**Background**

We are a start-up selling crop spraying to small wheat farms, where a tractor damages the crop and a knapsack sprayer is slow. We need a battery multirotor that sprays field crops, and the first units must reach users this season. A general machine shop will build it. That shop cannot machine fibre composites, and our volume cannot pay for high-pressure production moulds.

**Goals**

- Carry 5 kg of liquid and hover loaded for at least 7 minutes.
- Spray at least 0.5 L/min in total, from outlets at least 1 m apart.
- Let the operator change droplet size in flight without changing the flow.
- Land under control after any one lift motor stops.
- Let a two-person crew fill the tank with the aircraft standing, take the tank off by hand for washing, and replace a broken arm with hand tools.

**Constraints**

- Volume: 60 a year. Parts and assembly: no more than 4,000 euros each.
- Take-off mass: no more than 16 kg.
- Transport: ready to fly, in a trailer bay 1.7 m square and 0.6 m high.
- Ground: apart from the legs, nothing lower than 40 mm when standing, because crews land on tracks and stubble.
- Landing: a loaded touchdown at 1 m/s on hard ground must leave no damage.
- Power: crews already own chargers for six-cell, 22.2 V lithium packs.
- Environment: dust and constant mist from its own spray, including common herbicides and fungicides.

**Design reasoning**

**What the load and the trailer ask**

I budget 8.4 kg dry with packs, so 13.4 kg or 131 N at take-off. Steering a loaded aircraft in wind needs about twice its weight in thrust. The other governing case is the 1 m/s touchdown. I estimate 760 N on the most loaded leg, still to be tested.

**Surviving a dead motor inside 1.7 m**

Four rotors would fit the bay with 700 mm propellers and hover on less power, but losing one takes away level flight. Six would fit with 550 mm propellers. With alternating directions and one dead, six balance only with the opposite rotor at rest, so yaw can be corrected one way only.

Eight can balance. Run the opposite rotor at 21 N, the other two of its hand at 22 N, the pair beside the dead one at 24 N and the far pair at 9 N. That carries 131 N with tilt and yaw balanced to within 1 N, and no rotor passes 24 N of its 34 N.

The propellers are 400 mm on a 1,120 mm motor circle. Neighbouring axes are 429 mm apart, which leaves 29 mm between tips. The span is 1,520 mm.

The motors hang under the arms, which keeps the arms out of the wash. Motors on top would put the blades further from stubble, but would blow on every arm. Two rotors still blow on the spray booms.

**Lift and electricity**

Each motor is a bought 360 rpm/V outrunner giving 34 N at 27 A, or 272 N in all: 2.1 times the weight. Hover torque is 0.7 × 16.4/34 = 0.34 N m, against 0.45 rated. Thrust runs through the lower of two 4 × 11 × 4 mm ball bearings, with no reducer. Each motor has a 40 A controller.

Ideal hover power is 120 W a rotor. At an assumed overall efficiency of 0.54 that makes 222 W, or 80 A for eight. Two 8 Ah packs in parallel, used to 80 %, give 16 × 0.8 × 60/80 = 9.6 minutes. Each pack has its own fuse and plug. Pulling both plugs isolates the aircraft.

**A frame of tubes, plates and one clamp**

A moulded shell would be light, but a 10,000 euro mould adds 167 euros to each of the first 60. The cost limit therefore decides for stock carbon tube, 25 × 23 mm, bought cut to length because the shop cannot cut it. Arms, legs and booms all use it.

Ninety-two laser-cut aluminium clamp halves share one outline, with bolts 32 mm apart. Eight of them are tapped. One profile and one drilling jig serve most of the tube joints.

Three legs stand on any ground. The tail leg takes 41 % of the weight, because it stands 320 mm behind the centre and the other two 226 mm ahead. On landing it bends its arm at the hub's outer clamp, 160 mm inboard: 760 N × 160 mm / 435 mm³ = 280 MPa. I require 600 MPa of the tube.

That moment reaches the hub as a push in one plate and a pull in the other. At the root clamp it is 760 × 220/32.5 = 5.1 kN in each. A single plate would have to take the moment in bending. Two of 1.52 mm, 31 mm apart, take it as plain tension and compression, and house the wiring. They are 7075, laser-cut.

**Getting spray past the propellers**

Pressure nozzles tie droplet size to flow. For 0.3 L/min at 3 bar they also need holes of about 0.6 mm. Spinning discs set droplet size by speed, so I use two, each fed by a 0.8 mm jet at about 0.8 bar. A 1 L/min diaphragm pump feeds both, and still gives 0.6 L/min at the 1.1 bar of jets, valves and hoses.

The discs belong under the rotors, 1,120 mm apart, where the wash drives the mist down. A hanger straight down from the arm tip would cross the blades. Each boom therefore hangs from pillars at 310 and 347 mm from the centre, 11 mm clear of the blade tips, and reaches outward below the propeller. The disc's lip ends up about 230 mm under the rotor.

Throwing 0.005 kg/s off a 65 mm disc at 14,000 rpm takes 0.005 × 1,466 × 0.0325² = 0.008 N m. Seal and air add about 0.002. The bought 12 V motor is rated at 0.010 N m, so full speed uses all of it. The motor sits low in a turned aluminium body, close to the cone, to keep the shaft below its whirling speed.

**A tank that leaves without turning**

The tank hangs at the centre, so draining it does not shift the balance. A tank above the hub would raise the load and take the packs' place. A screwed-on tank would twist its filler hose, so a union nut pulls the neck against a fixed head. Undone, the tank drops 21 mm to clear the nut and slides out sideways; its feet are 72 mm off the ground.

The tank is 176 mm across, which leaves the arm-root screws reachable by a key from below; at the arm beside the filler, the tank comes off first. It is rotationally moulded in polyethylene with a 4 mm wall, because an unpressurised mould suits 60 a year and a blow mould does not. Corners must be round and the wall even. The neck gets extra stock, then is turned and threaded.

**Electronics above the wet side**

The flight controller and spray board sit in a gasketed box between the packs. At this volume it is printed in nylon powder and painted to close the pores. Four soft dampers of 0.35 N/mm under the 45 g controller give 28 Hz, well below the rotors. The barometer breathes through a hole in the floor, sheltered by the hub, which must stay open. The compass stands on a mast over the tail arm.

Motor leads run inside the arms to a plug at each tip. Spray hoses and disc wires run through the booms and hang in loops at their ends. The power and spray boards must be varnished.

**Building and repairing it**

Tank head, power board, controllers and pump go on the lower plate. Each arm is made up on a bench with its root clamp and motor plate on one surface plate, then screwed down. Wiring is laid with the hub open, and the top plate closes it. Legs, booms, atomizers, tank, hoses, box, mast and packs follow, and the propellers go on last.

To change an arm, the crew moves what is clamped to it, unplugs the motor and loosens the outer clamp. Four root screws are then loosened through holes in the lower plate, and the tube draws out over its leads. The arm above the pump is slowest, because the pump covers two of its nuts.

**Check against the brief**

Two changes asked for below are still to be made, and the model that follows doesn't have them: stronger side plates at the legs, and braces at the booms. Both hold up its release: the first meets the brief, the second protects the crew.

- Payload 5 kg: met with water. Thrust and frame are sized for it, but a tank 258 mm high would hold only 4.3 L. The missing 0.7 L needs 32 mm more depth, and 8 more cover shrinkage in the mould. So the tank is 298 mm high and holds 4.3 + 40 × 0.022 = 5.2 L. On 343 mm legs its feet would hang 32 mm off the ground, under the 40 mm limit, so the legs are 383 mm long, which keeps its feet at 72 mm.
- Hover 7 minutes: 9.6 calculated at 13.4 kg, or 8.8 at 14.2 kg; to be tested.
- Flow 0.5 L/min: 0.6 calculated, to be tested. A load of 5 L lasts 8.3 minutes.
- Outlets 1 m apart: met, 1.12 m.
- Droplet size in flight: to be tested, with no rated torque to spare at top speed.
- One motor out: balances on paper, but two motors then give 0.49 N m, over their 0.45 rated, so it must land at once; the controller's response is to be tested.
- Take-off mass 16 kg: 13.4 by budget. My sum of the parts runs nearer 14.2, still inside; to be weighed.
- Trailer bay: met, 1,520 mm across and 547 mm high.
- Clearance 40 mm: met, 72 mm under the tank and 95 under the atomizer tips.
- Landing at 1 m/s: missed when the landing slides, which can bend the side plates that hold a leg. Those plates must be thicker and their screws larger; how much has to be worked out from the sideways pull on the 383 mm leg. A straight landing is to be tested: the hub plates see an estimated 240 MPa at their screw holes if the outer clamp's bolts take their share, but 5,100/(2 × 4 × 1.52) = 420 MPa if the root clamp's two M4 screws in each plate bear it alone. 7075 yields at about 500 MPa, so the holes hold either way. But those screws alone would see about 290 MPa in shear, near what stainless ones bear, so how the bolts and screws share the load has to be worked out before release.
- 22.2 V packs: met, both are six-cell.
- Standing fill: met, through a mouth beside the hub. Tank removal and arm change: to be tested with a crew.
- Mist and dust: to be tested. The lift motors rely on bearing shields and varnish. Resistance to herbicides and fungicides isn't shown: the polyurethane hoses and the nitrile filler hose and bung must be checked against the products in use, and changed if they swell or crack.
- 4,000 euros: not costed; parts and assembly must be priced before release. Stock tube, the common clamp, flat plates and the simple tank mould serve it.
- First units this season: not shown; the tank mould, the two changes and the tests still need dates.

Two more weak spots could hurt the crew. The booms bear only about 30 N sideways at the atomizer, so they must not be used as handles. Crews will still grab them, so diagonal braces between the pillars must let each boom bear half the weight at 14.2 kg, 70 N, from any side. The size of the braces, their fastening and the clamps' grip on the tubes have to be worked out. No single button isolates the aircraft: that means pulling two plugs. The blades ring the hub, so one latching switch on the hand radio, guarded against a slip in flight, stops every motor; the plugs are pulled only once the blades stand still.

design.py (build123d, millimetres) builds the pieces and their assembly, and ends with product, the parts list, where each made piece names the folder of its shop programs. Its other words: bodies: what moves as one, the first standing still; joins: how the copies of a body hold; joints: a tree, each at 0 in the pose drawn; cables: drawn only; order: each copy with the way it comes from, and how far; show: about six seconds of the product at work; yearly: how many are made in a year; spec: the ratings, loads, sizes and flows of such a product; drives: what moves each axis; tools: tool points with their payload; balances: it walks, flies, swims or balances. Part 1 of 3:

FILE: design.py
"""Eight-rotor crop sprayer. The booms lie along x, the nose arm points to -y, the feet stand on z = 0."""
import functools
import math
from collections import defaultdict
from itertools import pairwise

from build123d import *


# Tubes and clamps
TUBE_D, TUBE_WALL = 25, 1  # stock carbon tube 25 x 23; a loaded touchdown at 1 m/s bends the tail arm to 280 MPa, half of what it bears
ARMS = range(0, 360, 45)
ARM_Z, ARM_FROM, ARM_LENGTH = 415, 91, 497
MOTOR_R = 560
CLAMP_W, CLAMP_H, CLAMP_T = 39, 15.5, 6.35  # the height counts from the tube's axis
CLAMP_GAP, CLAMP_POST, CLAMP_SCOOP = 1, 7, 1.7
BOLT_SPAN = 32
CLEAR_M2_5, CLEAR_M3, CLEAR_M4 = 2.9, 3.4, 4.5
PIN_D = 2  # cross pins
ROOT_R, ROOT_L, ROOT_W, ROOT_SCREW_SPAN = 100, 24, 42, 16
ROOT_THREAD, HEAD_POCKET = 8, (6, 3.5)
STOP_T, STOP_BORE = 2, 21  # a lip in the root clamp sets the arm's length
OUTER_CLAMP = 160
TIP_SPAN = 48

# Hub
PLATE_R, PLATE_NOSE, PLATE_T, PLATE_CORNER = 170, 46, 1.52, 8
HUB_FLOOR, HUB_ROOF = ARM_Z - CLAMP_H, ARM_Z + CLAMP_H
BELLY, DECK = HUB_FLOOR - PLATE_T, HUB_ROOF + PLATE_T
BAYS = [a + 22.5 for a in ARMS]
SPACER_R, SPACER_AF, SPACER_THREAD = 62, 6, 10
ESC_R, ESC_L, ESC_W, ESC_H = 127, 54, 26, 10
TIE_W, TIE_T, TIE_HOLE = 3.6, 1, 5
WIRE_HOLE_D, WIRE_HOLE_AT = 12, (70, -12)
FORK_AT, FORK_D, FORK_THROAT, FORK_RIM = (183, 213), 36, 27, 6  # the filler hose is pressed into this fork
POWER_D, POWER_POST_R, POWER_HOLE, BOARD_T, BOARD_HOLE = 92, 30, 4.3, 1.6, 3.2  # distribution board
ESC_PAD_R, ESC_PAD_SPAN, PACK_PAD, AUX_PAD = 37, 12, (8, 7), (31, 2.5)
NUTS = {3: (5.5, 2.4, 4), 4: (7, 3.2, 5)}  # ISO 10511: across flats, hexagon's height, whole height
POWER_Z = HUB_FLOOR + NUTS[4][2]

# Rotors
MOUNT_D, MOUNT_T, MOUNT_BORE = 66, 3.04, 9  # stock sheet
MOUNT_WINDOW, MOUNT_WINDOW_R = (22, 9), 22
MOTOR_D, MOTOR_H, MOTOR_PCD = 51, 27, 25  # 5010 outrunner, four M3 on 25
MOTOR_BASE_D, MOTOR_BASE_H = 34, 5.5
SHAFT_D, BEARING_D, BEARING_W, BEARINGS_Z = 4, 11, 4, (-6.5, -20.5)  # 694ZZ
TEETH, MAGNETS, STATOR_D, AIR_GAP, STACK_Z, STACK_H, TOOTH_W = 12, 14, 44, 0.3, -14.5, 9, 3.4
MAGNET_T, MAGNET_W, COIL_R, COIL_L = 1.4, 6.5, 13, 7
PROP_HUB_D, PROP_HUB_T, PROP_SCREW_SPAN = 22, 5, 12  # the usual propeller seat: a 4 mm pilot, two M3 on 12
PROP_CAP_D, SHEET_T = 20, 1.9
BLADE = [(7, 16, 4.2, 0), (26, 18, 4, 7), (45, 29, 3.6, 21), (68, 39, 3.4, 21), (100, 36, 2.8, 15),
         (140, 28, 2.1, 11), (175, 19, 1.5, 8), (192, 11, 1.1, 7), (200, 3, 0.6, 7)]  # radius, chord, thickness, twist
BLADE_ANGLES = (-38, -30, -55, 51, 5, -24, -32, -38)
MOTOR_Z = ARM_Z - CLAMP_H - MOUNT_T
MOTOR_PLUG, MOTOR_PLUG_R = (14, 26), 563  # just inside the arm's tip, on leads with slack to draw it out

# Legs
LEG_ARMS, LEG_R, LEG_SPAN = (90, 225, 315), 320, 44
SADDLE_L, SADDLE_W, SADDLE_H, SADDLE_FLANGE, SADDLE_BOSS_L, SADDLE_CORNER = 52, 40, 20, 6, 32, 3
SADDLE_SOCKET, SADDLE_FLOOR = TUBE_D + 0.2, 4.5
CHEEK_SCREW_SPAN, CHEEK_SCREW_Z, LEG_CLAMP_Z = 22, -13, -40  # from the saddle's top
CHEEK_TOP, CHEEK_FOOT_W, CHEEK_FOOT_H = -6.5, 42, 10
FOOT_D, FOOT_H, FOOT_SOLE = 28, 32, 12
LEG_LENGTH = HUB_FLOOR - SADDLE_FLOOR - FOOT_SOLE

# Booms and atomizers; an atomizer's heights count from the top of its bracket
BOOM_ARMS, BOOM_FROM, BOOM_LENGTH = (0, 180), 305, 282
HANGERS, SPRAYER_SPAN = (310, 347), 44
PILLAR_D, PILLAR_L = 5, 74  # four bear a knock of 10 g, or 30 N sideways at the atomizer; a boom is no handle
PILLAR_THREAD, PILLAR_AF, PILLAR_FLAT_L = 11, 4, 8  # spanner flats halfway along, where a pillar is bent least
PILLAR_STUD_L, PILLAR_STUD_IN = 16, 6  # a steel stud, so deep in the clamp; those 30 N pull it with 1.2 kN, or 240 MPa
BOOM_Z = ARM_Z - 2 * CLAMP_H - PILLAR_L
SPRAYER_Z = BOOM_Z - CLAMP_H - PILLAR_L
BRACKET_L, BRACKET_W, BRACKET_T, BRACKET_HOLE, BRACKET_CORNER = 64, 41, 1.52, 10, 4  # stock sheet
TAB_W, TAB_L, TAB_RELIEF, TAB_SCREW_Z = 26, 32, 2, -27
BODY_D, BODY_BORE, BODY_TOP, BODY_FLOOR = 38, 28, -21.5, -77.5  # the motor sits low, near the disc, so that its shaft runs below its whirling speed
TAB_GAP = BODY_D + 0.2
FLANGE_D, FLANGE_ROOT, FLANGE_Z, FLANGE_T, FLANGE_SLOPE = 66, -72, -79, 2, 30
NOSE_D, NOSE_Z = 22, -84.5  # it holds the seal and the motor's screws, inside the cone
BODY_TIE_Z = -58
CAP_BORE, CAP_ROOF, CAP_END, CAP_HOLE, CAP_TOP = 22, 3, -32, 5, 1.5
RING_BORE, RING_CORD, RING_Z = 25, 1.5, -23  # the O-ring between cap and body, above the bracket's screws
RING_GROOVE_D, RING_GROOVE_W, RING_LEAD = 25.6, 2, (0.4, 0.7)  # its groove in the cap, and its lead-in in the body
CAN_D, CAN_L, CAN_BOSS_D, CAN_BOSS_H, CAN_SCREW_SPAN = 27.7, 38, 10, 2.5, 16  # 385 motor
PIN_SHAFT_D, PIN_SHAFT_END, SEAL_D, SEAL_H = 3, -95, 8, 3
SHAFT_FLAT, SHAFT_FLAT_L = 1.1, 4  # the flat stops short of the shaft's end, so the rotor hangs on the set screw's tip
SPINDLE_D, SPINDLE_TOP, SPINDLE_END, SPINDLE_THREAD, SET_SCREW_Z = 9, -86, -113, 5, -90.5
DRIVE_PIN_L, DRIVE_PIN_Z = 10, -101.6
DISC_D, DISC_TOP, DISC_RIM, DISC_FLOOR, DISC_BOTTOM, DISC_FOOT_D = 65, -82, 1, -100, -105, 15
DISC_BORE, WELL_D, LIP_D, PIN_SLOT = 6, 20, 64, (13, 2.5, 3)
GROOVES, GROOVE_BALL, GROOVE_DEPTHS, GROOVE_FROM = 72, 3.175, (0.1, 0.5), 15  # each deepens outward and ends on a tooth
NOTCH_D, NOTCH_R = 2.381, 33  # the gaps between the teeth
TIP_D, TIP_L, TOMMY_D, TOMMY_Z, TOMMY_ANGLES = 14, 20, 3, -14.5, {0: 0, 180: 66}
TIP_THREAD, TIP_DRILL_L = 9.5, 11.5
NIPPLE_R, NIPPLE_D, NIPPLE_BORE, NIPPLE_L = 23, 4, 2.5, 9  # it aims into the disc's well
JET_D, JET_L = 0.8, 2  # 0.3 L/min at 0.8 bar, so a bank or unequal valves move the split by 2 in 100
WASHER_T = 0.5

# Tank
TANK_D = 176
TANK_WALL = 4
HEEL_Z, HEEL_R, FOOT_Z, TOE_R, SOLE_Z = 130, 90, 72, 12, 78
DOME_Z, DOME_R = 80, 112
LOBE_W, LOBE_FROM, LOBE_AT, LOBE_ROOT, LOBE_EDGE = 36, 36, 81, 10, 6
SHOULDER_Z, SHOULDER_R = 270, 96
NECK_D, NECK_PITCH, NECK_MOUTH, NECK_STOCK = 96, 3, 80, 0.6
COLLAR_D, COLLAR_H = 110, 48  # heights of collar and head count from the lower plate's underside
COLLAR_TOP, COLLAR_LIP, COLLAR_LEAD = -14, 6, 6  # the collar is a union nut, so the tank needn't turn
HEAD_D, HEAD_AF, HEAD_FLANGE_D, HEAD_FLANGE_T, HEAD_SPIGOT_H = 80, 76, 92, 5, 6
HEAD_RECESS_D, HEAD_ROOF, PORT_X, PORT_Z = 68, -18, 20, -7
PORT_THREAD, PORT_DRILL, PORT_THREAD_L, TAIL_AF, TAIL_H = 6, 5, 6, 9, 4  # hose tails M6
STUD_L, STUD_INSERT = 25, (5, 8)  # M4
GASKET_T, GASKET_SQUEEZE = 3, 1  # closed-cell foam: 200 N, or 4 N m at the collar
HEAD_SHOULDER = COLLAR_TOP - COLLAR_LIP
HEAD_SEAT = HEAD_SHOULDER - HEAD_FLANGE_T
NECK_TOP, NECK_FOOT = BELLY + HEAD_SEAT - GASKET_T + GASKET_SQUEEZE, BELLY - COLLAR_H + 2
STRAINER_Z, STRAINER_TOP, VENT_H = 97, 6, 15
SPOUT_AT, SPOUT_RISE = (84, 222, 295), 40  # radius, azimuth and height where it enters the shoulder
SPOUT_D, SPOUT_IN, SPOUT_OUT, FILLER_BORE = 30, 14, 46, 20
FILLER_D, FILLER_ID, FILLER_BARB_D, FILLER_BARB_L = 32, 25, 26.5, 20  # for 32 x 25 hose
MOUTH_AT, MOUTH_LEAN, MOUTH_D, MOUTH_H, MOUTH_WALL = (196, 215, 436), (258, 68), 41, 38, 2
BUNG_TAB, TETHER_R = (16, 20), 35

# Pump and hoses
PUMP_X, PUMP_HEAD, PUMP_HEAD_L, PUMP_MOTOR_D, PUMP_MOTOR_L, PUMP_FOOT, PUMP_PAD_T = 142, 36, 30, 30, 62, (32, 56, 4), 3
PUMP_SCREWS, PUMP_INLET_Z, PUMP_OUTLET = (18, 46), 9, (-15, -6)
PUMP_Z = BELLY - PUMP_PAD_T - PUMP_FOOT[2] - PUMP_HEAD / 2
TEE = Vector(PUMP_X + PUMP_OUTLET[0], -56, PUMP_Z + PUMP_OUTLET[1])
TEE_HUB, VALVE_X, VALVE_D, VALVE_L = 6, 505, 12, 26
HOSE_D, HOSE_ID, SUCTION_D, SUCTION_ID = 6, 4, 8, 6
BARB_L, STEM_OVER, BARB_OVER = 10, 0.2, 0.8  # a hose tail's stem and barb over the hose's bore
LEAD_PLUG, DISC_PLUG_X, BOOM_WIRE_Y, PUMP_PLUG_AT = (7, 26), 562, -7, (142, -38, 348)

# Deck
BOX_W, BOX_L, BOX_H, LID_H, BOX_WALL, BOX_CORNER = 90, 158, 40, 20, 2, 4
LID_SCREWS, BOSS_D, INSERT_D, INSERT_L, LID_SEAT = (77, 145), 9, 4, 6, 4
SEAL_INSET, SEAL_SCREW_GAP, TONGUE, LID_GROOVE, LID_GASKET = 3, 5.5, (2, 3), (3.2, 5), 3  # width, height
BOX_SLOT, BOX_SLOT_AT, BOX_GROMMET_AT, BOX_GROMMET_D = (36, 12), (33, -10), (12, 29), 10  # the round hole passes the puck's plug
BREATHER_D, BREATHER_AT = 3, (0, 55)  # the barometer's way to the air, through the box's floor into the shelter of the hub
SLOT_PAIRS = {"left disc": (-35, 2, 1.5), "right disc": (35, 2, 1.5), "pump": (35, -4, 1.5), "supply": (31, 0, 2.4), "module": (-31, 0, 1.8)}  # x, y, a lead's diameter
SIGNAL_D = 1.4
SPRAY_BOARD, SPRAY_BOARD_Y, SPRAY_BOARD_SCREWS, SPRAY_POST_H = (72, 50), 38, (64, 42), 7
SOCKETS = {"pump": (-18, -12, 3.96), "right disc": (-18, 3, 3.96), "left disc": (-18, 18, 3.96),
           "supply": (31.5, -8, 5), "control": (-31.5, 0, 2.5)}  # x, y and pitch: JST VH, XT30 and JST XH
PILOT, PILOT_Y = (44, 52, 16), -16  # flight controller
DAMPER_D, DAMPER_FOOT_D, DAMPER_H, DAMPER_WALL, DAMPER_GRID = 12, 9, 12, 0.6, (30, 38)  # it floats at 28 Hz, under the rotors' 66 to 120
MODULE, MODULE_AT = (12, 30, 18), (-34.5, -47)  # the flight controller's own supply
RECEIVER, RECEIVER_Y, AERIAL_AT, AERIAL_L = (36, 22, 12), -57, (20, -52), 34
PACK, PACK_AT, PACK_RIM, PAD_T, PACK_LEADS_Y = (62, 160, 43), (100, 10), 5, 4, 74
STRAP_W, STRAP_T, STRAP_Y, STRAP_SLOT = 20, 1.2, 36, (21, 4)
LEAD_SLOT, LEAD_SPAN, LEAD_SLOTS = (26, 13), 10, [(-146, 34), (56, -47)]
PLUG, PLUGS = (21, 42, 10), [((-126, -10, 536), 25), ((76, 20, 530), 162)]
MAST_ARM, MAST_R, MAST_D, MAST_L = 90, 176, 5, 99  # in steel it rings at 105 Hz, between the hover's 81 Hz and its blades' 132
MAST_FOOT_T, MAST_EAR_H, MAST_BOSS_W, MAST_BOSS_H = 8, 4, 12, 12
PUCK_D, PUCK_H, PUCK_SEAT_D, PUCK_SEAT_H, MAST_SOCKET = 52, 12, 30, 13, 8
FOOT_PIN_Z, SEAT_PIN_Z, MAST_PIN_L = 6, 2.5, 8  # the pins keep the compass's heading

PACK_VOLTS, ROTOR_AMPS = 22.2, 27  # six cells; one rotor at full thrust

UP, DOWN = Vector(0, 0, 1), Vector(0, 0, -1)
ON_BASE = (Align.CENTER, Align.CENTER, Align.MIN)
HANGING = (Align.CENTER, Align.CENTER, Align.MAX)


def polar(radius, azimuth, z=0.0, aside=0.0):
    """A point at radius along an azimuth, and aside to the left of that line."""
    return Vector(radius, aside, z).rotate(Axis.Z, azimuth)


def heading(azimuth, rise):
    return polar(math.cos(math.radians(rise)), azimuth, math.sin(math.radians(rise)))


def flat(points):
    return [(p.X, p.Y) for p in points]


def grid(x_span, y_span, x=0.0, y=0.0):
    return [(x + i * x_span / 2, y + j * y_span / 2) for i in (-1, 1) for j in (-1, 1)]


def half_section(points):
    """The face that a turned piece is revolved from: (radius, z), or (radius, z, arc radius) where an arc leads there."""
    with BuildSketch(Plane.XZ) as section:
        with BuildLine():
            for a, b in pairwise([*points, points[0][:2]]):
                RadiusArc(a[:2], b[:2], b[2]) if len(b) > 2 else Line(a[:2], b)
        make_face()
    return section.sketch


def rounded_way(corners, radius):
    """Points and directions along corners, bent with that radius or with as much as the straights allow."""
    points = [Vector(c) for c in corners]
    runs = [b - a for a, b in pairwise(points)]
    wanted = [0, *(radius * math.tan(math.radians(a.get_angle(b)) / 2) for a, b in pairwise(runs)), 0]
    share = [min(1, 0.97 * run.length / (a + b or 1)) for run, (a, b) in zip(runs, pairwise(wanted))]
    way = [(points[0], runs[0].normalized())]
    for k, (before, after) in enumerate(pairwise(run.normalized() for run in runs), 1):
        reach = wanted[k] * min(share[k - 1], share[k])
        way += [(points[k] - before * reach, before), (points[k] + after * reach, after)]
    return [*way, (points[-1], runs[-1].normalized())]


def make_hose(corners, radius, outer=HOSE_D, inner=HOSE_ID):
    way = rounded_way(corners, radius)
    with BuildPart() as hose:
        with BuildLine() as path:
            for k, ((a, tangent), (b, _)) in enumerate(pairwise(way)):
                TangentArc(a, b, tangent=tangent) if k % 2 else Line(a, b)
        with BuildSketch(Plane(way[0][0], z_dir=way[0][1])):
            Circle(outer / 2)
            Circle(inner / 2, mode=Mode.SUBTRACT)
        sweep(path=path.wire())
    return hose.part


# ---- Frame

def beside_arms(*radii):
    return flat(polar(r, a, aside=side * BOLT_SPAN / 2) for a in ARMS for r in radii for side in (-1, 1))


ROOT_PINCH = (ROOT_R - ROOT_SCREW_SPAN / 2, ROOT_R + ROOT_SCREW_SPAN / 2)
ROOT_SCREWS, KEY_HOLES, OUTER_BOLTS = beside_arms(ROOT_R), beside_arms(*ROOT_PINCH), beside_arms(OUTER_CLAMP)
SPACERS = flat(polar(SPACER_R, a) for a in BAYS)
BOX_SCREWS = [p for p in SPACERS if abs(p[0]) < BOX_W / 2]
POWER_POSTS = flat(polar(POWER_POST_R, a) for a in ARMS[1::2])
PUMP_BOLTS = grid(*PUMP_SCREWS, x=PUMP_X - PUMP_HEAD_L / 2)
TIE_HOLES = flat(polar(ESC_R, a, aside=side * (ESC_W + TIE_T) / 2) for a in BAYS for side in (-1, 1))
WIRE_HOLES = [(side * WIRE_HOLE_AT[0], WIRE_HOLE_AT[1]) for side in (-1, 1)]
BOX_SLOTS = [(side * BOX_SLOT_AT[0], BOX_SLOT_AT[1]) for side in (-1, 1)]
STRAP_SLOTS = [p for side in (-1, 1) for p in grid(PACK[0] + STRAP_T, 2 * STRAP_Y, x=side * PACK_AT[0])]


def plate_outline():
    with BuildSketch() as outline:
        Polygon(*flat(polar(PLATE_R, a, aside=side * PLATE_NOSE / 2) for a in ARMS for side in (-1, 1)), align=None)
        fillet(outline.vertices(), PLATE_CORNER)
    return outline.sketch


def make_lower_plate():
    fork = Rot(0, 0, FORK_AT[1]) * Pos(FORK_AT[0], 0)
    with BuildPart() as plate:
        with BuildSketch() as outline:
            add(plate_outline())
            with Locations(fork):
                Circle(FORK_D / 2 + FORK_RIM)
                Circle(FORK_D / 2, mode=Mode.SUBTRACT)
                Rectangle(FORK_D, FORK_THROAT, align=(Align.MIN, Align.CENTER), mode=Mode.SUBTRACT)
            fillet([v for v in outline.vertices() if (Vector(v) - fork.position).length < FORK_D / 2 + FORK_RIM + 0.1], 2)
        extrude(amount=PLATE_T)
        with Locations(*OUTER_BOLTS, *SPACERS, *PUMP_BOLTS):
            Hole(CLEAR_M3 / 2)
        with Locations(*KEY_HOLES):  # a key reaches the root clamps here, so an arm draws out of the closed hub
            Hole(CLEAR_M3 / 2)
        with Locations(*POWER_POSTS, *ROOT_SCREWS):
            Hole(CLEAR_M4 / 2)
        with Locations(*TIE_HOLES):
            Hole(TIE_HOLE / 2)
        with Locations(*WIRE_HOLES):
            Hole(WIRE_HOLE_D / 2)
    return plate.part


def make_top_plate():
    with BuildPart() as plate:
        extrude(plate_outline(), PLATE_T)
        with Locations(*OUTER_BOLTS, *SPACERS):
            Hole(CLEAR_M3 / 2)
        with Locations(*ROOT_SCREWS):
            Hole(CLEAR_M4 / 2)
        with Locations(BREATHER_AT):
            Hole(BREATHER_D / 2 + 1)
        with BuildSketch():
            with Locations(*BOX_SLOTS):  # clear of the box's grommets
                SlotOverall(BOX_SLOT[0] + 3, BOX_SLOT[1] + 3, rotation=90)
            with Locations(*STRAP_SLOTS):
                SlotOverall(*STRAP_SLOT, rotation=90)
            with Locations(*LEAD_SLOTS):
                SlotOverall(*LEAD_SLOT, rotation=90)
        extrude(amount=PLATE_T, mode=Mode.SUBTRACT)
    return plate.part


def make_tube(length):
    with BuildPart() as tube:
        with BuildSketch(Plane.YZ):
            Circle(TUBE_D / 2)
            Circle(TUBE_D / 2 - TUBE_WALL, mode=Mode.SUBTRACT)
        extrude(amount=length)
    return tube.part


def clamp_blank():
    """Half a ring between two bolt posts; a pair stands CLAMP_GAP apart, so that the bolts squeeze the tube."""
    with BuildPart() as clamp:
        with BuildSketch() as outline:
            Circle(CLAMP_H)
            with GridLocations(CLAMP_W - CLAMP_POST, 0, 2, 1):
                Rectangle(CLAMP_POST, 2 * CLAMP_H)
            fillet([v for v in outline.vertices() if 0 < v.Y < CLAMP_H - 1], CLAMP_SCOOP)
            Circle(TUBE_D / 2, mode=Mode.SUBTRACT)
            split(bisect_by=Plane.XZ.offset(-CLAMP_GAP / 2), keep=Keep.BOTTOM)
        extrude(amount=CLAMP_T / 2, both=True)
    return clamp.part


def make_clamp_half():
    with BuildPart() as clamp:
        add(clamp_blank())
        with Locations(Plane.XZ), GridLocations(BOLT_SPAN, 0, 2, 1):
            Hole(CLEAR_M3 / 2)
    return clamp.part


def make_clamp_base():
    """The half that is tapped through: the clamp's screws enter from one side, the pillars' studs from the other."""
    with BuildPart() as clamp:
        add(clamp_blank())
        with Locations(Plane.XZ), GridLocations(BOLT_SPAN, 0, 2, 1):  # M3
            Hole(1.5)
    return clamp.part


ROOT_FACE = Plane((0, CLAMP_H, 0), x_dir=(1, 0, 0), z_dir=(0, 1, 0))


def root_outline(bore):
    with BuildSketch() as outline:
        with Locations((0, CLAMP_H)):
            Rectangle(ROOT_W, CLAMP_H - CLAMP_GAP / 2, align=(Align.CENTER, Align.MAX))
        Circle(bore / 2, mode=Mode.SUBTRACT)
    return outline.sketch


def root_blank():
    """Half of the long clamp at an arm's root. A landing at 1 m/s puts 5 kN along each hub plate, or 240 MPa on the holes of the arm's screws."""
    with BuildPart() as block:
        extrude(root_outline(STOP_BORE), ROOT_L / 2, both=True)
        with Locations((0, 0, ROOT_L / 2)):
            Hole(TUBE_D / 2, ROOT_L - STOP_T)
        with Locations(ROOT_FACE), GridLocations(BOLT_SPAN, 0, 2, 1):  # M4, for the plate
            Hole(2, ROOT_THREAD)
            Hole(1.65, ROOT_THREAD + 2.5)
    return block.part


def make_root_cap():
    with BuildPart() as cap:
        add(root_blank())
        with Locations(ROOT_FACE), GridLocations(BOLT_SPAN, ROOT_SCREW_SPAN, 2, 2):  # M3
            Hole(1.5)
    return cap.part


def make_root_base():
    with BuildPart() as base:
        add(root_blank())
        with Locations(ROOT_FACE), GridLocations(BOLT_SPAN, ROOT_SCREW_SPAN, 2, 2):
            CounterBoreHole(CLEAR_M3 / 2, HEAD_POCKET[0] / 2, HEAD_POCKET[1])
    return base.part


def make_hub_spacer():
    with BuildPart() as spacer:
        with BuildSketch():
            RegularPolygon(SPACER_AF / 2, 6, major_radius=False)
        extrude(amount=2 * CLAMP_H)
        with Locations(Plane.XY.offset(2 * CLAMP_H), -Plane.XY):  # M3 at both ends
            Hole(1.5, SPACER_THREAD)
            Hole(1.25, SPACER_THREAD + 2)
    return spacer.part


def make_motor_plate():
    with BuildPart() as plate:
        with BuildSketch():
            Circle(MOUNT_D / 2)
            Circle(MOUNT_BORE / 2, mode=Mode.SUBTRACT)
            with GridLocations(TIP_SPAN, BOLT_SPAN, 2, 2):
                Circle(CLEAR_M3 / 2, mode=Mode.SUBTRACT)
            with PolarLocations(MOTOR_PCD / 2, 4, 45):
                Circle(CLEAR_M3 / 2, mode=Mode.SUBTRACT)
            with GridLocations(0, 2 * MOUNT_WINDOW_R, 1, 2):
                SlotOverall(*MOUNT_WINDOW, mode=Mode.SUBTRACT)
        extrude(amount=MOUNT_T)
    return plate.part


def make_propeller_cap():
    with BuildPart() as cap:
        with BuildSketch():
            Circle(PROP_CAP_D / 2)
            with GridLocations(PROP_SCREW_SPAN, 0, 2, 1):
                Circle(CLEAR_M3 / 2, mode=Mode.SUBTRACT)
        extrude(amount=SHEET_T)
    return cap.part


def make_leg_saddle():
    with BuildPart() as saddle:
        with BuildSketch():
            RectangleRounded(SADDLE_L, SADDLE_W, SADDLE_CORNER)
        extrude(amount=-SADDLE_FLANGE)
        with BuildSketch():
            RectangleRounded(SADDLE_BOSS_L, 2 * CLAMP_H, 1)
        extrude(amount=-SADDLE_H)
        with BuildSketch(Plane.XY.offset(-SADDLE_FLOOR)):  # the leg's socket
            Circle(SADDLE_SOCKET / 2)
        extrude(amount=-SADDLE_H, mode=Mode.SUBTRACT)
        chamfer(saddle.faces().sort_by(Axis.Z)[0].inner_wires()[0].edges(), 0.5)
        with GridLocations(LEG_SPAN, BOLT_SPAN, 2, 2):  # M3
            Hole(1.5)
        with Locations(Plane.XZ), Locations((0, CHEEK_SCREW_Z)), GridLocations(CHEEK_SCREW_SPAN, 0, 2, 1):  # M3
            Hole(1.5)
    return saddle.part


def make_leg_cheek():
    with BuildPart() as cheek:
        with BuildSketch() as outline:
            with Locations((0, CHEEK_TOP)):
                Rectangle(SADDLE_BOSS_L, CHEEK_TOP - LEG_CLAMP_Z, align=(Align.CENTER, Align.MAX))
            with Locations((0, LEG_CLAMP_Z)):
                Rectangle(CHEEK_FOOT_W, CHEEK_FOOT_H)
            fillet(outline.vertices(), 2)
            for z, span in ((CHEEK_SCREW_Z, CHEEK_SCREW_SPAN), (LEG_CLAMP_Z, BOLT_SPAN)):
                with Locations((0, z)), GridLocations(span, 0, 2, 1):
                    Circle(CLEAR_M3 / 2, mode=Mode.SUBTRACT)
        extrude(amount=SHEET_T)
    return cheek.part


def make_pillar():
    with BuildPart() as pillar:
        Cylinder(PILLAR_D / 2, PILLAR_L, align=ON_BASE)
        with Locations((0, 0, PILLAR_L / 2)), GridLocations(PILLAR_AF + PILLAR_D, 0, 2, 1):
            Box(PILLAR_D, PILLAR_D, PILLAR_FLAT_L, mode=Mode.SUBTRACT)
        with Locations(Plane.XY.offset(PILLAR_L), -Plane.XY):  # M3 at both ends
            Hole(1.5, PILLAR_THREAD)
            Hole(1.25, PILLAR_THREAD + 2)
    return pillar.part


def make_mast_foot():
    with BuildPart() as foot:
        Box(CLAMP_W, MAST_FOOT_T, MAST_EAR_H, align=ON_BASE)
        Box(MAST_BOSS_W, MAST_FOOT_T, MAST_BOSS_H, align=ON_BASE)
        with GridLocations(BOLT_SPAN, 0, 2, 1):
            Hole(CLEAR_M3 / 2)
        Hole(MAST_D / 2 + 0.05)
        with Locations(Plane.XZ), Locations((0, FOOT_PIN_Z)):
            Hole(PIN_D / 2 - 0.01)
    return foot.part


MAST_PINS_Z = (FOOT_PIN_Z, MAST_L - MAST_SOCKET + SEAT_PIN_Z)


def make_mast():
    with BuildPart() as mast:
        Cylinder(MAST_D / 2, MAST_L, align=ON_BASE)
        with Locations(Plane.XZ), Locations(*[(0, z) for z in MAST_PINS_Z]):
            Hole(PIN_D / 2)
    return mast.part


PUCK_SEAT = [(MAST_D / 2 + 0.05, 0), (4, 0), (4, 5), (PUCK_SEAT_D / 2, PUCK_SEAT_H - 2), (PUCK_SEAT_D / 2, PUCK_SEAT_H),
             (0, PUCK_SEAT_H), (0, MAST_SOCKET), (MAST_D / 2 + 0.05, MAST_SOCKET)]


def make_puck_seat():
    with BuildPart() as seat:
        revolve(half_section(PUCK_SEAT), Axis.Z)
        with Locations(Plane.XZ), Locations((0, SEAT_PIN_Z)):
            Hole(PIN_D / 2 - 0.01)
    return seat.part


# ---- Atomizer

def flange_z(radius):
    return FLANGE_ROOT - (radius - BODY_D / 2) * math.tan(math.radians(FLANGE_SLOPE))


NIPPLE_SEAT = Plane((-NIPPLE_R, 0, flange_z(NIPPLE_R)), x_dir=(0, 1, 0), z_dir=heading(180, 90 - FLANGE_SLOPE))
CAN_SCREWS = [(0, side * CAN_SCREW_SPAN / 2) for side in (-1, 1)]


def make_atomizer_bracket():
    with BuildPart() as bracket:
        with BuildSketch():
            RectangleRounded(BRACKET_L, BRACKET_W, BRACKET_CORNER)
            with GridLocations(0, TAB_GAP, 1, 2):
                Rectangle(TAB_W + 2 * TAB_RELIEF, 2 * (BRACKET_T + 1), mode=Mode.SUBTRACT)
            Circle(BRACKET_HOLE / 2, mode=Mode.SUBTRACT)
            with GridLocations(SPRAYER_SPAN, BOLT_SPAN, 2, 2):
                Circle(CLEAR_M3 / 2, mode=Mode.SUBTRACT)
        extrude(amount=-BRACKET_T)
        with BuildSketch(Plane.YZ) as tabs:
            with Locations((0, -TAB_L)):
                RectangleRounded(TAB_GAP + 2 * BRACKET_T, 2 * TAB_L, 2 * BRACKET_T)
                RectangleRounded(TAB_GAP, 2 * (TAB_L - BRACKET_T), BRACKET_T, mode=Mode.SUBTRACT)
                Rectangle(2 * TAB_GAP, 2 * TAB_L, align=(Align.CENTER, Align.MAX), mode=Mode.SUBTRACT)
            Rectangle(TAB_GAP / 2, TAB_L, mode=Mode.SUBTRACT)
        extrude(tabs.sketch, TAB_W / 2, both=True)
        fillet(bracket.edges().group_by(Axis.Z)[0].filter_by(Axis.Y), 2)
        with Locations(Plane.XZ), Locations((0, TAB_SCREW_Z)):
            Hole(CLEAR_M2_5 / 2)
    return bracket.part


CONE_R = BODY_D / 2 + (FLANGE_ROOT - FLANGE_Z - FLANGE_T) / math.tan(math.radians(FLANGE_SLOPE))
BODY = [(BODY_BORE / 2 + RING_LEAD[0], BODY_TOP), (BODY_D / 2, BODY_TOP), (BODY_D / 2, FLANGE_ROOT), (CONE_R, FLANGE_Z + FLANGE_T),
        (FLANGE_D / 2, FLANGE_Z + FLANGE_T), (FLANGE_D / 2, FLANGE_Z), (NOSE_D / 2, FLANGE_Z), (NOSE_D / 2, NOSE_Z),
        (SEAL_D / 2, NOSE_Z), (SEAL_D / 2, NOSE_Z + SEAL_H), (2, NOSE_Z + SEAL_H),
        (2, BODY_FLOOR - CAN_BOSS_H), (CAN_BOSS_D / 2 + 0.05, BODY_FLOOR - CAN_BOSS_H), (CAN_BOSS_D / 2 + 0.05, BODY_FLOOR),
        (BODY_BORE / 2, BODY_FLOOR), (BODY_BORE / 2, BODY_TOP - RING_LEAD[1])]


def make_atomizer_body():
    """It carries the motor's 7 W of heat out into the rotors' wash."""
    with BuildPart() as body:
        revolve(half_section(BODY), Axis.Z)
        with Locations(Plane.XZ), Locations((0, TAB_SCREW_Z)):  # M2.5
            Hole(1.25)
        with Locations(Plane.XY.offset(BODY_FLOOR)), Locations(*CAN_SCREWS):
            Hole(CLEAR_M2_5 / 2, BODY_FLOOR - NOSE_Z)
        with Locations(NIPPLE_SEAT):
            Hole(NIPPLE_D / 2, NIPPLE_L)
    return body.part


BUSH_R = BRACKET_HOLE / 2 - 0.2  # the cap's bush centres it in the bracket, and keeps the leads off the metal
CAP = [(CAP_HOLE / 2, CAP_TOP), (BUSH_R - 0.5, CAP_TOP), (BUSH_R, CAP_TOP - 0.5), (BUSH_R, -BRACKET_T),
       (BODY_D / 2 - 1.5, -BRACKET_T), (BODY_D / 2, -BRACKET_T - 1.5), (BODY_D / 2, BODY_TOP),
       (BODY_BORE / 2 - 0.1, BODY_TOP), (BODY_BORE / 2 - 0.1, CAP_END + 0.5), (BODY_BORE / 2 - 0.6, CAP_END), (CAP_BORE / 2, CAP_END),
       (CAP_BORE / 2, -BRACKET_T - CAP_ROOF), (CAP_HOLE / 2, -BRACKET_T - CAP_ROOF)]


def make_atomizer_cap():
    with BuildPart() as cap:
        revolve(half_section(CAP), Axis.Z)
        with BuildSketch(Plane.XY.offset(RING_Z)):  # the O-ring's groove
            Circle(BODY_BORE / 2)
            Circle(RING_GROOVE_D / 2, mode=Mode.SUBTRACT)
        extrude(amount=RING_GROOVE_W / 2, both=True, mode=Mode.SUBTRACT)
        with Locations(Plane.XZ), Locations((0, TAB_SCREW_Z)):  # the tips of the bracket's screws pin the cap
            Hole(CLEAR_M2_5 / 2)
    return cap.part


SHANK_R = DISC_BORE / 2 - 0.02
SPINDLE = [(PIN_SHAFT_D / 2 + 0.01, SPINDLE_TOP), (SPINDLE_D / 2 - 0.3, SPINDLE_TOP), (SPINDLE_D / 2, SPINDLE_TOP - 0.3), (SPINDLE_D / 2, DISC_FLOOR),
           (SHANK_R, DISC_FLOOR), (SHANK_R, DISC_BOTTOM + 0.5), (1.95, DISC_BOTTOM + 0.5), (1.95, DISC_BOTTOM - 1.5),
           (SPINDLE_THREAD / 2, DISC_BOTTOM - 1.5), (SPINDLE_THREAD / 2, SPINDLE_END + 0.6), (SPINDLE_THREAD / 2 - 0.6, SPINDLE_END),
           (0, SPINDLE_END), (0, PIN_SHAFT_END - 2), (PIN_SHAFT_D / 2 + 0.01, PIN_SHAFT_END - 2)]


def make_spindle():
    with BuildPart() as spindle:
        revolve(half_section(SPINDLE), Axis.Z)
        with Locations(Plane.YZ.offset(SPINDLE_D / 2)), Locations((0, SET_SCREW_Z)):  # M3
            Hole(1.5, SPINDLE_D / 2)
        with Locations(Plane.YZ), Locations((0, DRIVE_PIN_Z)):
            Hole(PIN_D / 2 - 0.01)
    return spindle.part


DISC = [(DISC_BORE / 2, DISC_FLOOR), (WELL_D / 2, DISC_FLOOR), (LIP_D / 2, DISC_TOP), (DISC_D / 2, DISC_TOP),
        (DISC_D / 2, DISC_TOP - DISC_RIM), (DISC_FOOT_D / 2, DISC_BOTTOM), (DISC_BORE / 2, DISC_BOTTOM)]


def groove_centres():
    """Where the middle of a ball lies at both ends of a channel: up the inside of the cone, and at the lip."""
    well, lip = Vector(WELL_D / 2, 0, DISC_FLOOR), Vector(LIP_D / 2, 0, DISC_TOP)
    along = (lip - well).normalized()
    ends = well + along * ((GROOVE_FROM - WELL_D / 2) / along.X), lip + along
    return [end + along.rotate(Axis.Y, -90) * (GROOVE_BALL / 2 - depth) for end, depth in zip(ends, GROOVE_DEPTHS)]


def make_disc():
    start, end = groove_centres()
    with BuildPart() as channel:
        with BuildSketch(Plane.XZ):
            SlotCenterPoint(((start + end).X / 2, (start + end).Z / 2), (end.X, end.Z), GROOVE_BALL)
            split(bisect_by=Plane((start.X, start.Z, 0), z_dir=(start.Z - end.Z, end.X - start.X, 0)))
        revolve(axis=Axis(start, end - start))
    with BuildPart() as disc:
        revolve(half_section(DISC), Axis.Z)
        with PolarLocations(0, GROOVES):
            add(channel.part, mode=Mode.SUBTRACT)
        with PolarLocations(NOTCH_R, GROOVES, 180 / GROOVES):
            Hole(NOTCH_D / 2)
        with BuildSketch(Plane.XY.offset(DISC_FLOOR)):
            SlotOverall(*PIN_SLOT[:2])
        extrude(amount=-PIN_SLOT[2], mode=Mode.SUBTRACT)
    return disc.part


TIP = [(SPINDLE_THREAD / 2, 0), (TIP_D / 2, 0), (TIP_D / 2, -6), (3.5, 2 - TIP_L, 23), (0, -TIP_L, 4.2),
       (0, -TIP_DRILL_L), (2.1, -TIP_DRILL_L), (2.1, -TIP_THREAD), (SPINDLE_THREAD / 2, -TIP_THREAD)]


def make_tip_nut():
    with BuildPart() as nut:
        revolve(half_section(TIP), Axis.Z)
        with Locations(Plane.YZ), Locations((0, TOMMY_Z)):  # a bar through this hole tightens it
            Hole(TOMMY_D / 2)
    return nut.part


STEM_R, BARB_R = (HOSE_ID + STEM_OVER) / 2, (HOSE_ID + BARB_OVER) / 2
NIPPLE = [(JET_D / 2, -NIPPLE_L), (NIPPLE_D / 2 - 0.2, -NIPPLE_L), (NIPPLE_D / 2 + 0.01, 0.8 - NIPPLE_L), (NIPPLE_D / 2 + 0.01, 0), (3, 0), (3, 2),
          (STEM_R, 2), (STEM_R, BARB_L - 2), (BARB_R, BARB_L - 2), (HOSE_ID / 2 - 0.2, BARB_L + 2), (NIPPLE_BORE / 2, BARB_L + 2),
          (NIPPLE_BORE / 2, JET_L + 0.3 - NIPPLE_L), (JET_D / 2, JET_L - NIPPLE_L)]


def make_nipple():
    with BuildPart() as nipple:
        revolve(half_section(NIPPLE), Axis.Z)
    return nipple.part


# ---- Tank and filler

SPOUT_SEAT = Plane(polar(*SPOUT_AT), z_dir=heading(SPOUT_AT[1], SPOUT_RISE))
MOUTH_SEAT = Plane(polar(*MOUTH_AT), x_dir=heading(MOUTH_LEAN[0], MOUTH_LEAN[1] + 90), z_dir=heading(*MOUTH_LEAN))


@functools.cache
def tank_body(inset=0.0):
    """The bottle as moulded, solid: its outside, or what lies inset within it. Three lobes stand out of its domed base."""
    wall, neck, top = TANK_D / 2 - inset, NECK_D / 2 + NECK_STOCK - inset, NECK_TOP + NECK_STOCK - inset
    root = SHOULDER_Z + math.sqrt((SHOULDER_R - inset) ** 2 - (SHOULDER_R - TANK_D / 2 + neck) ** 2)
    toe = (TANK_D / 2 - HEEL_R + math.sqrt((HEEL_R - inset) ** 2 - (HEEL_Z - FOOT_Z - inset) ** 2), FOOT_Z + inset)
    with BuildPart() as scoops:
        with Locations((0, 0, FOOT_Z - 5)):
            Cylinder(TANK_D / 2 + 12, TANK_D / 2, align=ON_BASE)
        with Locations((0, 0, DOME_Z + DOME_R)):
            Sphere(DOME_R - inset, rotation=(90, 0, 0), mode=Mode.SUBTRACT)
        with BuildSketch(), PolarLocations(LOBE_FROM + TANK_D / 2, 3):
            SlotOverall(TANK_D - 2 * inset, LOBE_W - 2 * inset)
        extrude(amount=SHOULDER_Z, mode=Mode.SUBTRACT)
        fillet([e for e in scoops.edges(Select.NEW) if (e @ 0.5).Z > DOME_Z and math.hypot((e @ 0.5).X, (e @ 0.5).Y) < TANK_D / 2 + 7], LOBE_ROOT + inset)
    with BuildPart() as bottle:
        with BuildSketch(Plane.XZ) as outline:
            with BuildLine():
                Polyline(toe, (0, SOLE_Z + inset), (0, top), (neck, top), (neck, root))
                RadiusArc((neck, root), (wall, SHOULDER_Z), SHOULDER_R - inset)
                Line((wall, SHOULDER_Z), (wall, HEEL_Z))
                RadiusArc((wall, HEEL_Z), toe, HEEL_R - inset)
            make_face()
            fillet(outline.vertices().sort_by_distance(toe)[0], TOE_R - inset)
            fillet(outline.vertices().sort_by_distance((neck, root))[0], 2 + inset)
        revolve(axis=Axis.Z)
        add(scoops.part, mode=Mode.SUBTRACT)
        fillet(bottle.edges(Select.NEW), LOBE_EDGE - inset)
    return bottle.part.rotate(Axis.Z, LOBE_AT)


def make_tank():
    with BuildPart() as tank:
        add(tank_body())
        add(tank_body(TANK_WALL), mode=Mode.SUBTRACT)
        with Locations((0, 0, NECK_TOP)):  # the mouth is opened, the rim and the neck are trued
            Cylinder(NECK_D, 2 * NECK_STOCK, align=ON_BASE, mode=Mode.SUBTRACT)
            Hole(NECK_MOUTH / 2, 2 * TANK_WALL)
        with BuildSketch(Plane.XY.offset(NECK_FOOT)):
            Circle(NECK_D)
            Circle(NECK_D / 2, mode=Mode.SUBTRACT)
        extrude(amount=COLLAR_H, mode=Mode.SUBTRACT)
        with Locations(SPOUT_SEAT):
            Cylinder(SPOUT_D / 2, 2 * SPOUT_IN, mode=Mode.SUBTRACT)
    return tank.part


SPIGOT_D, HEAD_END = NECK_MOUTH - 1, HEAD_SEAT - HEAD_SPIGOT_H
HEAD = [(0, 0), (HEAD_D / 2, 0), (HEAD_D / 2, HEAD_SHOULDER), (HEAD_FLANGE_D / 2, HEAD_SHOULDER), (HEAD_FLANGE_D / 2, HEAD_SEAT), (SPIGOT_D / 2, HEAD_SEAT),
        (SPIGOT_D / 2, HEAD_END + 1), (SPIGOT_D / 2 - 1, HEAD_END), (HEAD_RECESS_D / 2, HEAD_END), (HEAD_RECESS_D / 2, HEAD_ROOF), (0, HEAD_ROOF)]
SIDE_PORTS = [Plane((side * HEAD_AF / 2, 0, PORT_Z), z_dir=(side, 0, 0)) for side in (1, -1)]  # to the pump, to the air
ROOF_PORTS = [Plane((side * PORT_X, 0, HEAD_ROOF), z_dir=DOWN) for side in (1, -1)]  # pick-up, float vent
PORT_DEPTHS = (HEAD_AF / 2 - PORT_X + 2, PORT_Z - HEAD_ROOF)


def make_tank_head():
    """It stays under the lower plate and shuts the tank; liquid and air leave by its sides, outside the hub."""
    with BuildPart() as head:
        revolve(half_section(HEAD), Axis.Z)
        with GridLocations(HEAD_AF + HEAD_D, 0, 2, 1):  # flats for the hose tails' seals
            Box(HEAD_D, HEAD_D, -COLLAR_TOP, align=HANGING, mode=Mode.SUBTRACT)
        with Locations(*POWER_POSTS):
            Hole(STUD_INSERT[0] / 2, STUD_INSERT[1] + 1.5)
        for ports, depth in zip((SIDE_PORTS, ROOF_PORTS), PORT_DEPTHS):
            with Locations(*ports):
                Hole(PORT_THREAD / 2, PORT_THREAD_L + 2)
                Hole(PORT_DRILL / 2, depth)
    return head.part


RELIEF_R, RELIEF_Z = NECK_D / 2 + 0.5, HEAD_SHOULDER - 5
COLLAR = [(HEAD_D / 2 + 0.25, COLLAR_TOP), (COLLAR_D / 2, COLLAR_TOP), (COLLAR_D / 2, 1 - COLLAR_H), (COLLAR_D / 2 - 1, -COLLAR_H), (NECK_D / 2 + 1.5, -COLLAR_H),
          (NECK_D / 2 + 1.5, COLLAR_LEAD - 1.5 - COLLAR_H), (NECK_D / 2, COLLAR_LEAD - COLLAR_H), (NECK_D / 2, RELIEF_Z), (RELIEF_R, RELIEF_Z), (RELIEF_R, HEAD_SHOULDER),
          (HEAD_D / 2 + 0.25, HEAD_SHOULDER)]


def make_tank_collar():
    with BuildPart() as collar:
        revolve(half_section(COLLAR), Axis.Z)
    return collar.part


def make_neck_gasket():
    with BuildPart() as gasket:
        with BuildSketch():
            Circle(HEAD_FLANGE_D / 2)
            Circle(SPIGOT_D / 2 - 0.2, mode=Mode.SUBTRACT)  # it stays on the head when the tank is off
        extrude(amount=GASKET_T)
    return gasket.part


def filler_barb(z, way):
    """A hose tail for 25 mm hose, from its shoulder at z."""
    stem = (FILLER_ID + STEM_OVER) / 2
    return [(stem, z), (stem, z + way * (FILLER_BARB_L - 7)), (FILLER_BARB_D / 2, z + way * (FILLER_BARB_L - 7)),
            (FILLER_ID / 2 - 0.5, z + way * FILLER_BARB_L), (FILLER_BORE / 2, z + way * FILLER_BARB_L)]


SPOUT = [(FILLER_BORE / 2, -SPOUT_IN), (SPOUT_D / 2 - 1, -SPOUT_IN), (SPOUT_D / 2, 1 - SPOUT_IN), (SPOUT_D / 2, SPOUT_OUT), *filler_barb(SPOUT_OUT, 1)]
MOUTH = [*filler_barb(0, -1), (FILLER_BORE / 2, 0), (MOUTH_D / 2 - MOUTH_WALL, MOUTH_H - 8), (MOUTH_D / 2 - MOUTH_WALL, MOUTH_H),
         (MOUTH_D / 2, MOUTH_H), (MOUTH_D / 2, MOUTH_H - 10), (SPOUT_D / 2, 0)]


def make_filler_spout():
    with BuildPart() as spout:
        revolve(half_section(SPOUT), Axis.Z)
    return spout.part


def make_filler_mouth():
    with BuildPart() as mouth:
        revolve(half_section(MOUTH), Axis.Z)
    return mouth.part


def make_pump_pad():
    with BuildPart() as pad:
        with BuildSketch():
            RectangleRounded(*PUMP_FOOT[:2], 3)
            with GridLocations(*PUMP_SCREWS, 2, 2):
                Circle(CLEAR_M3 / 2, mode=Mode.SUBTRACT)
        extrude(amount=PUMP_PAD_T)
    return pad.part


# ---- Deck

SPRAY_POSTS = grid(*SPRAY_BOARD_SCREWS, y=SPRAY_BOARD_Y)
DAMPERS = grid(*DAMPER_GRID, y=PILOT_Y)


def seal_outline(grow):
    """The line of the lid's seal, grown outward; it passes inside the four screws."""
    with BuildSketch() as outline:
        Rectangle(BOX_W - 2 * SEAL_INSET, BOX_L - 2 * SEAL_INSET)
        with GridLocations(*LID_SCREWS, 2, 2):
            Rectangle(2 * SEAL_SCREW_GAP, 2 * SEAL_SCREW_GAP, mode=Mode.SUBTRACT)
        fillet(outline.vertices(), SEAL_INSET + 0.5)
        offset(amount=grow)
    return outline.sketch


def seal_band(width):
    with BuildSketch() as band:
        add(seal_outline(width / 2))
        add(seal_outline(-width / 2), mode=Mode.SUBTRACT)
    return band.sketch


def box_room():
    """The inside of box and lid, less the bosses of the screws."""
    with BuildSketch() as room:
        Rectangle(BOX_W - 2 * BOX_WALL, BOX_L - 2 * BOX_WALL)
        with GridLocations(*LID_SCREWS, 2, 2):
            RectangleRounded(BOSS_D + 1, BOSS_D + 1, 3, mode=Mode.SUBTRACT)
            Rectangle(BOSS_D, BOSS_D, mode=Mode.SUBTRACT)
    return room.sketch


def make_electronics_box():
    with BuildPart() as box:
        with BuildSketch():
            RectangleRounded(BOX_W, BOX_L, BOX_CORNER)
        extrude(amount=BOX_H)
        with BuildSketch(Plane.XY.offset(BOX_WALL)):
            add(box_room())
        extrude(amount=BOX_H - 2 * BOX_WALL, mode=Mode.SUBTRACT)
        extrude(seal_outline(-TONGUE[0] / 2).moved(Pos(0, 0, BOX_H)), -BOX_WALL, mode=Mode.SUBTRACT)
        extrude(seal_band(TONGUE[0]).moved(Pos(0, 0, BOX_H)), TONGUE[1])
        with Locations((0, 0, BOX_WALL)):
            with Locations(*SPRAY_POSTS):
                Cylinder(INSERT_D, SPRAY_POST_H, align=ON_BASE)
            with Locations(*DAMPERS):  # rings that place the dampers
                Cylinder(DAMPER_FOOT_D / 2 + 1.6, 1, align=ON_BASE)
                Cylinder(DAMPER_FOOT_D / 2 + 0.3, 1, align=ON_BASE, mode=Mode.SUBTRACT)
            with Locations(*BOX_SCREWS):
                Hole(CLEAR_M3 / 2, BOX_WALL)
            with Locations(BREATHER_AT):
                Hole(BREATHER_D / 2, BOX_WALL)
        with Locations(*[(*p, BOX_H) for p in grid(*LID_SCREWS)], *[(*p, BOX_WALL + SPRAY_POST_H) for p in SPRAY_POSTS]):
            Hole(INSERT_D / 2, INSERT_L + 1.5)
        with BuildSketch(), Locations(*BOX_SLOTS):
            SlotOverall(*BOX_SLOT, rotation=90)
        extrude(amount=BOX_WALL, mode=Mode.SUBTRACT)
        with Locations(BOX_GROMMET):
            Hole(BOX_GROMMET_D / 2, BOX_WALL)
    return box.part


BOX_GROMMET = Plane((BOX_GROMMET_AT[0], BOX_L / 2, BOX_GROMMET_AT[1]), z_dir=(0, 1, 0))

def make_box_lid():
    """Its groove holds the gasket, and its edge comes down outside the box's tongue."""
    rim = LID_GROOVE[1] + BOX_WALL
    with BuildPart() as lid:
        with BuildSketch():
            RectangleRounded(BOX_W, BOX_L, BOX_CORNER)
        extrude(amount=LID_H)
        fillet(lid.edges().group_by(Axis.Z)[-1], 1.5)
        chamfer(lid.edges().group_by(Axis.Z)[0], 0.3)
        with BuildSketch(Plane.XY.offset(rim)):
            add(box_room())
        extrude(amount=LID_H - BOX_WALL - rim, mode=Mode.SUBTRACT)
        extrude(seal_outline(-SEAL_INSET), rim, mode=Mode.SUBTRACT)
        extrude(seal_band(LID_GROOVE[0]), LID_GROOVE[1], mode=Mode.SUBTRACT)
        with Locations((0, 0, LID_H)):
            with GridLocations(*LID_SCREWS, 2, 2):
                CounterBoreHole(CLEAR_M3 / 2, 3.2, LID_H - LID_SEAT)
            with Locations(AERIAL_AT):
                Hole(2.5, BOX_WALL)
    return lid.part


def make_lid_gasket():
    with BuildPart() as gasket:
        extrude(seal_band(LID_GASKET), LID_GASKET)
    return gasket.part


def make_battery_pad():
    """Solid rubber, which keeps the pack 1.8 mm over the screw heads in a landing too."""
    with BuildPart() as pad:
        with BuildSketch():
            with Locations((0, PACK_AT[1])):
                RectangleRounded(PACK[0] - 4, PACK[1] - 4, 4)
            with Locations(*[(x - PACK_AT[0], y) for x, y in ROOT_SCREWS if abs(x - PACK_AT[0]) < PACK[0] / 2 and abs(y) < PACK[1] / 2 - PACK_AT[1]]):
                Circle(4.5, mode=Mode.SUBTRACT)
        extrude(amount=PAD_T)
    return pad.part


def make_power_board():
    with BuildPart() as board:
        Cylinder(POWER_D / 2, BOARD_T, align=ON_BASE)
        with Locations(*POWER_POSTS):
            Hole(POWER_HOLE / 2)
    return board.part


def make_spray_board():
    with BuildPart() as board:
        Box(*SPRAY_BOARD, BOARD_T, align=ON_BASE)
        with GridLocations(*SPRAY_BOARD_SCREWS, 2, 2):
            Hole(BOARD_HOLE / 2)
    return board.part


# ---- Bought: the lift motor, hanging from its base at z = 0

def make_motor_stator():
    with BuildPart() as stator:
        Cylinder(MOTOR_BASE_D / 2, MOTOR_BASE_H, align=HANGING)
        Cylinder(BEARING_D / 2 + 2, -BEARINGS_Z[1], align=HANGING)
        with Locations((MOTOR_BASE_D / 2, 0, -1)):  # where the three leads leave
            Box(6, 11, MOTOR_BASE_H - 1, align=HANGING)
        with BuildSketch(Plane.XY.offset(STACK_Z)):
            Circle(STATOR_D / 2)
            Circle(STATOR_D / 2 - 1.7, mode=Mode.SUBTRACT)
            with PolarLocations(STATOR_D / 2, TEETH, 180 / TEETH):
                Rectangle(6, 2, mode=Mode.SUBTRACT)
            Circle(11.5)
            with PolarLocations(16, TEETH):
                Rectangle(10, TOOTH_W)
        extrude(amount=STACK_H / 2, both=True)
        Hole(BEARING_D / 2 - 1)
        Hole(BEARING_D / 2, -BEARINGS_Z[0])
        with Locations((0, 0, BEARINGS_Z[1] + BEARING_W)):
            Hole(BEARING_D / 2, BEARING_W)
        with PolarLocations(MOTOR_PCD / 2, 4, 45):
            Hole(1.5, MOTOR_BASE_H)
    return stator.part


def make_motor_winding():
    with BuildPart() as coil:
        with BuildSketch(Plane.YZ.offset(COIL_R)), Locations((0, STACK_Z)):
            RectangleRounded(TOOTH_W + 3.2, STACK_H + 3.6, 2)
            Rectangle(TOOTH_W, STACK_H, mode=Mode.SUBTRACT)
        extrude(amount=COIL_L)
    with BuildPart() as winding:
        with PolarLocations(0, TEETH):
            add(coil.part)
        with BuildSketch(Plane.XY.offset(STACK_Z + STACK_H / 2 + 1.2)):  # the links from coil to coil
            Circle(16.5)
            Circle(15, mode=Mode.SUBTRACT)
        extrude(amount=1.2)
    return winding.part


def make_motor_bell():
    rim, plate, face, clip = -MOTOR_BASE_H - 1, 4.5 - MOTOR_H, 2 - MOTOR_H, BEARINGS_Z[0] + BEARING_W
    shaft, yoke = SHAFT_D / 2, STATOR_D / 2 + AIR_GAP + MAGNET_T
    with BuildPart() as bell:
        revolve(half_section([(0, -0.8), (shaft, -0.8), (shaft, clip + 0.65), (1.6, clip + 0.65), (1.6, clip), (shaft, clip), (shaft, BEARINGS_Z[1]),
                              (2.8, BEARINGS_Z[1]), (2.8, plate), (yoke, plate), (yoke, rim), (MOTOR_D / 2, rim), (MOTOR_D / 2, plate), (MOTOR_D / 2 - 2.5, face),
                              (10, face), (10, -MOTOR_H), (shaft, -MOTOR_H), (shaft, 0.5 - MOTOR_H - PROP_HUB_T), (0, 0.5 - MOTOR_H - PROP_HUB_T)]), Axis.Z)
        with BuildSketch(Plane.XY.offset(STACK_Z)), PolarLocations(yoke - MAGNET_T, MAGNETS):
            Rectangle(MAGNET_T + 0.2, MAGNET_W, align=(Align.MIN, Align.CENTER))
        extrude(amount=STACK_H / 2 + 1, both=True)
        with BuildSketch(Plane.XY.offset(plate)):  # six spokes
            Circle(21)
            Circle(12, mode=Mode.SUBTRACT)
            with PolarLocations(16, 6):
                Rectangle(14, 4.5, mode=Mode.SUBTRACT)
        extrude(amount=face - plate, mode=Mode.SUBTRACT)
        with Locations((0, 0, plate)), GridLocations(PROP_SCREW_SPAN, 0, 2, 1):
            Hole(1.5, MOTOR_H)
    return bell.part


def make_ring(outer, inner, height):
    with BuildPart() as ring:
        Cylinder(outer / 2, height, align=ON_BASE)
        Hole(inner / 2)
    return ring.part


def make_circlip():
    with BuildPart() as clip:
        with BuildSketch():
            Circle(3.5)
            Circle(1.6, mode=Mode.SUBTRACT)
            Rectangle(4, 2.7, align=(Align.MIN, Align.CENTER), mode=Mode.SUBTRACT)
        extrude(amount=0.6)
    return clip.part


def make_propeller(hand):
    """Two blades; hand 1 lifts when it turns anticlockwise, seen from above."""
    with BuildPart() as blade:
        for radius, chord, thick, twist in BLADE:
            with BuildSketch(Plane.YZ.offset(radius).rotated((hand * twist, 0, 0))):
                with BuildLine():
                    nose, tail = (hand * 0.45 * chord, 0), (-hand * 0.55 * chord, 0)
                    Spline(nose, (hand * 0.35 * chord, 0.42 * thick), (hand * 0.08 * chord, 0.58 * thick), (-hand * 0.3 * chord, 0.36 * thick), tail)
                    Spline(tail, (-hand * 0.25 * chord, -0.18 * thick), (hand * 0.1 * chord, -0.36 * thick), (hand * 0.35 * chord, -0.32 * thick), nose)
                make_face()
        loft()
    with BuildPart() as propeller:
        Cylinder(PROP_HUB_D / 2, PROP_HUB_T)
        with PolarLocations(0, 2):
            add(blade.part)
        Hole(SHAFT_D / 2 + 0.03, PROP_HUB_T)
        with Locations((0, 0, PROP_HUB_T)):
            Hole(SHAFT_D / 2 + 0.03, 2 * PROP_HUB_T)
            with GridLocations(PROP_SCREW_SPAN, 0, 2, 1):
                Hole(1.6, 2 * PROP_HUB_T)
    return propeller.part


# ---- Bought: spray drives and fittings

CAN_TOP = BODY_FLOOR + CAN_L


def make_disc_motor_can():
    bush, boss = PIN_SHAFT_D / 2 + 0.02, CAN_BOSS_D / 2
    with BuildPart() as can:
        revolve(half_section([(bush, BODY_FLOOR - CAN_BOSS_H), (boss, BODY_FLOOR - CAN_BOSS_H), (boss, BODY_FLOOR), (CAN_D / 2, BODY_FLOOR), (CAN_D / 2, CAN_TOP),
                              (3.5, CAN_TOP), (3.5, CAN_TOP + 2), (bush, CAN_TOP + 2), (bush, CAN_TOP - 3), (10.4, CAN_TOP - 3), (10.4, BODY_FLOOR + 4), (bush, BODY_FLOOR + 4)]), Axis.Z)
        with Locations((0, 0, CAN_TOP)), GridLocations(12, 0, 2, 1):  # terminals
            Box(1, 3, 3, align=ON_BASE)
        with Locations((0, 0, BODY_FLOOR + 4)), Locations(*CAN_SCREWS):
            Hole(1.25, 4)
    return can.part


def make_disc_motor_armature():
    shaft = PIN_SHAFT_D / 2
    with BuildPart() as armature:
        revolve(half_section([(0, PIN_SHAFT_END), (shaft, PIN_SHAFT_END), (shaft, BODY_FLOOR + 4.1), (3, BODY_FLOOR + 4.1), (3, BODY_FLOOR + 7), (10, BODY_FLOOR + 7),
                              (10, CAN_TOP - 10), (3.5, CAN_TOP - 10), (3.5, CAN_TOP - 3.1), (shaft, CAN_TOP - 3.1), (shaft, CAN_TOP + 1.5), (0, CAN_TOP + 1.5)]), Axis.Z)
        with Locations((SHAFT_FLAT + 1, 0, SET_SCREW_Z)):
            Box(2, PIN_SHAFT_D, SHAFT_FLAT_L, mode=Mode.SUBTRACT)
    return armature.part


def make_barb(bore=HOSE_ID):
    """A hose tail, solid, from z = 0."""
    stem, crest = (bore + STEM_OVER) / 2, (bore + BARB_OVER) / 2
    with BuildPart() as barb:
        revolve(half_section([(0, 0), (stem, 0), (stem, BARB_L - 4), (crest, BARB_L - 4), (bore / 2 - 0.2, BARB_L), (0, BARB_L)]), Axis.Z)
    return barb.part


def make_hose_tail():
    with BuildPart() as tail:
        Cylinder(PORT_THREAD / 2, PORT_THREAD_L, align=HANGING)
        with BuildSketch():
            RegularPolygon(TAIL_AF / 2, 6, major_radius=False)
        extrude(amount=TAIL_H)
        with Locations((0, 0, TAIL_H)):
            add(make_barb(SUCTION_ID))
        Hole(1.75)
    return tail.part
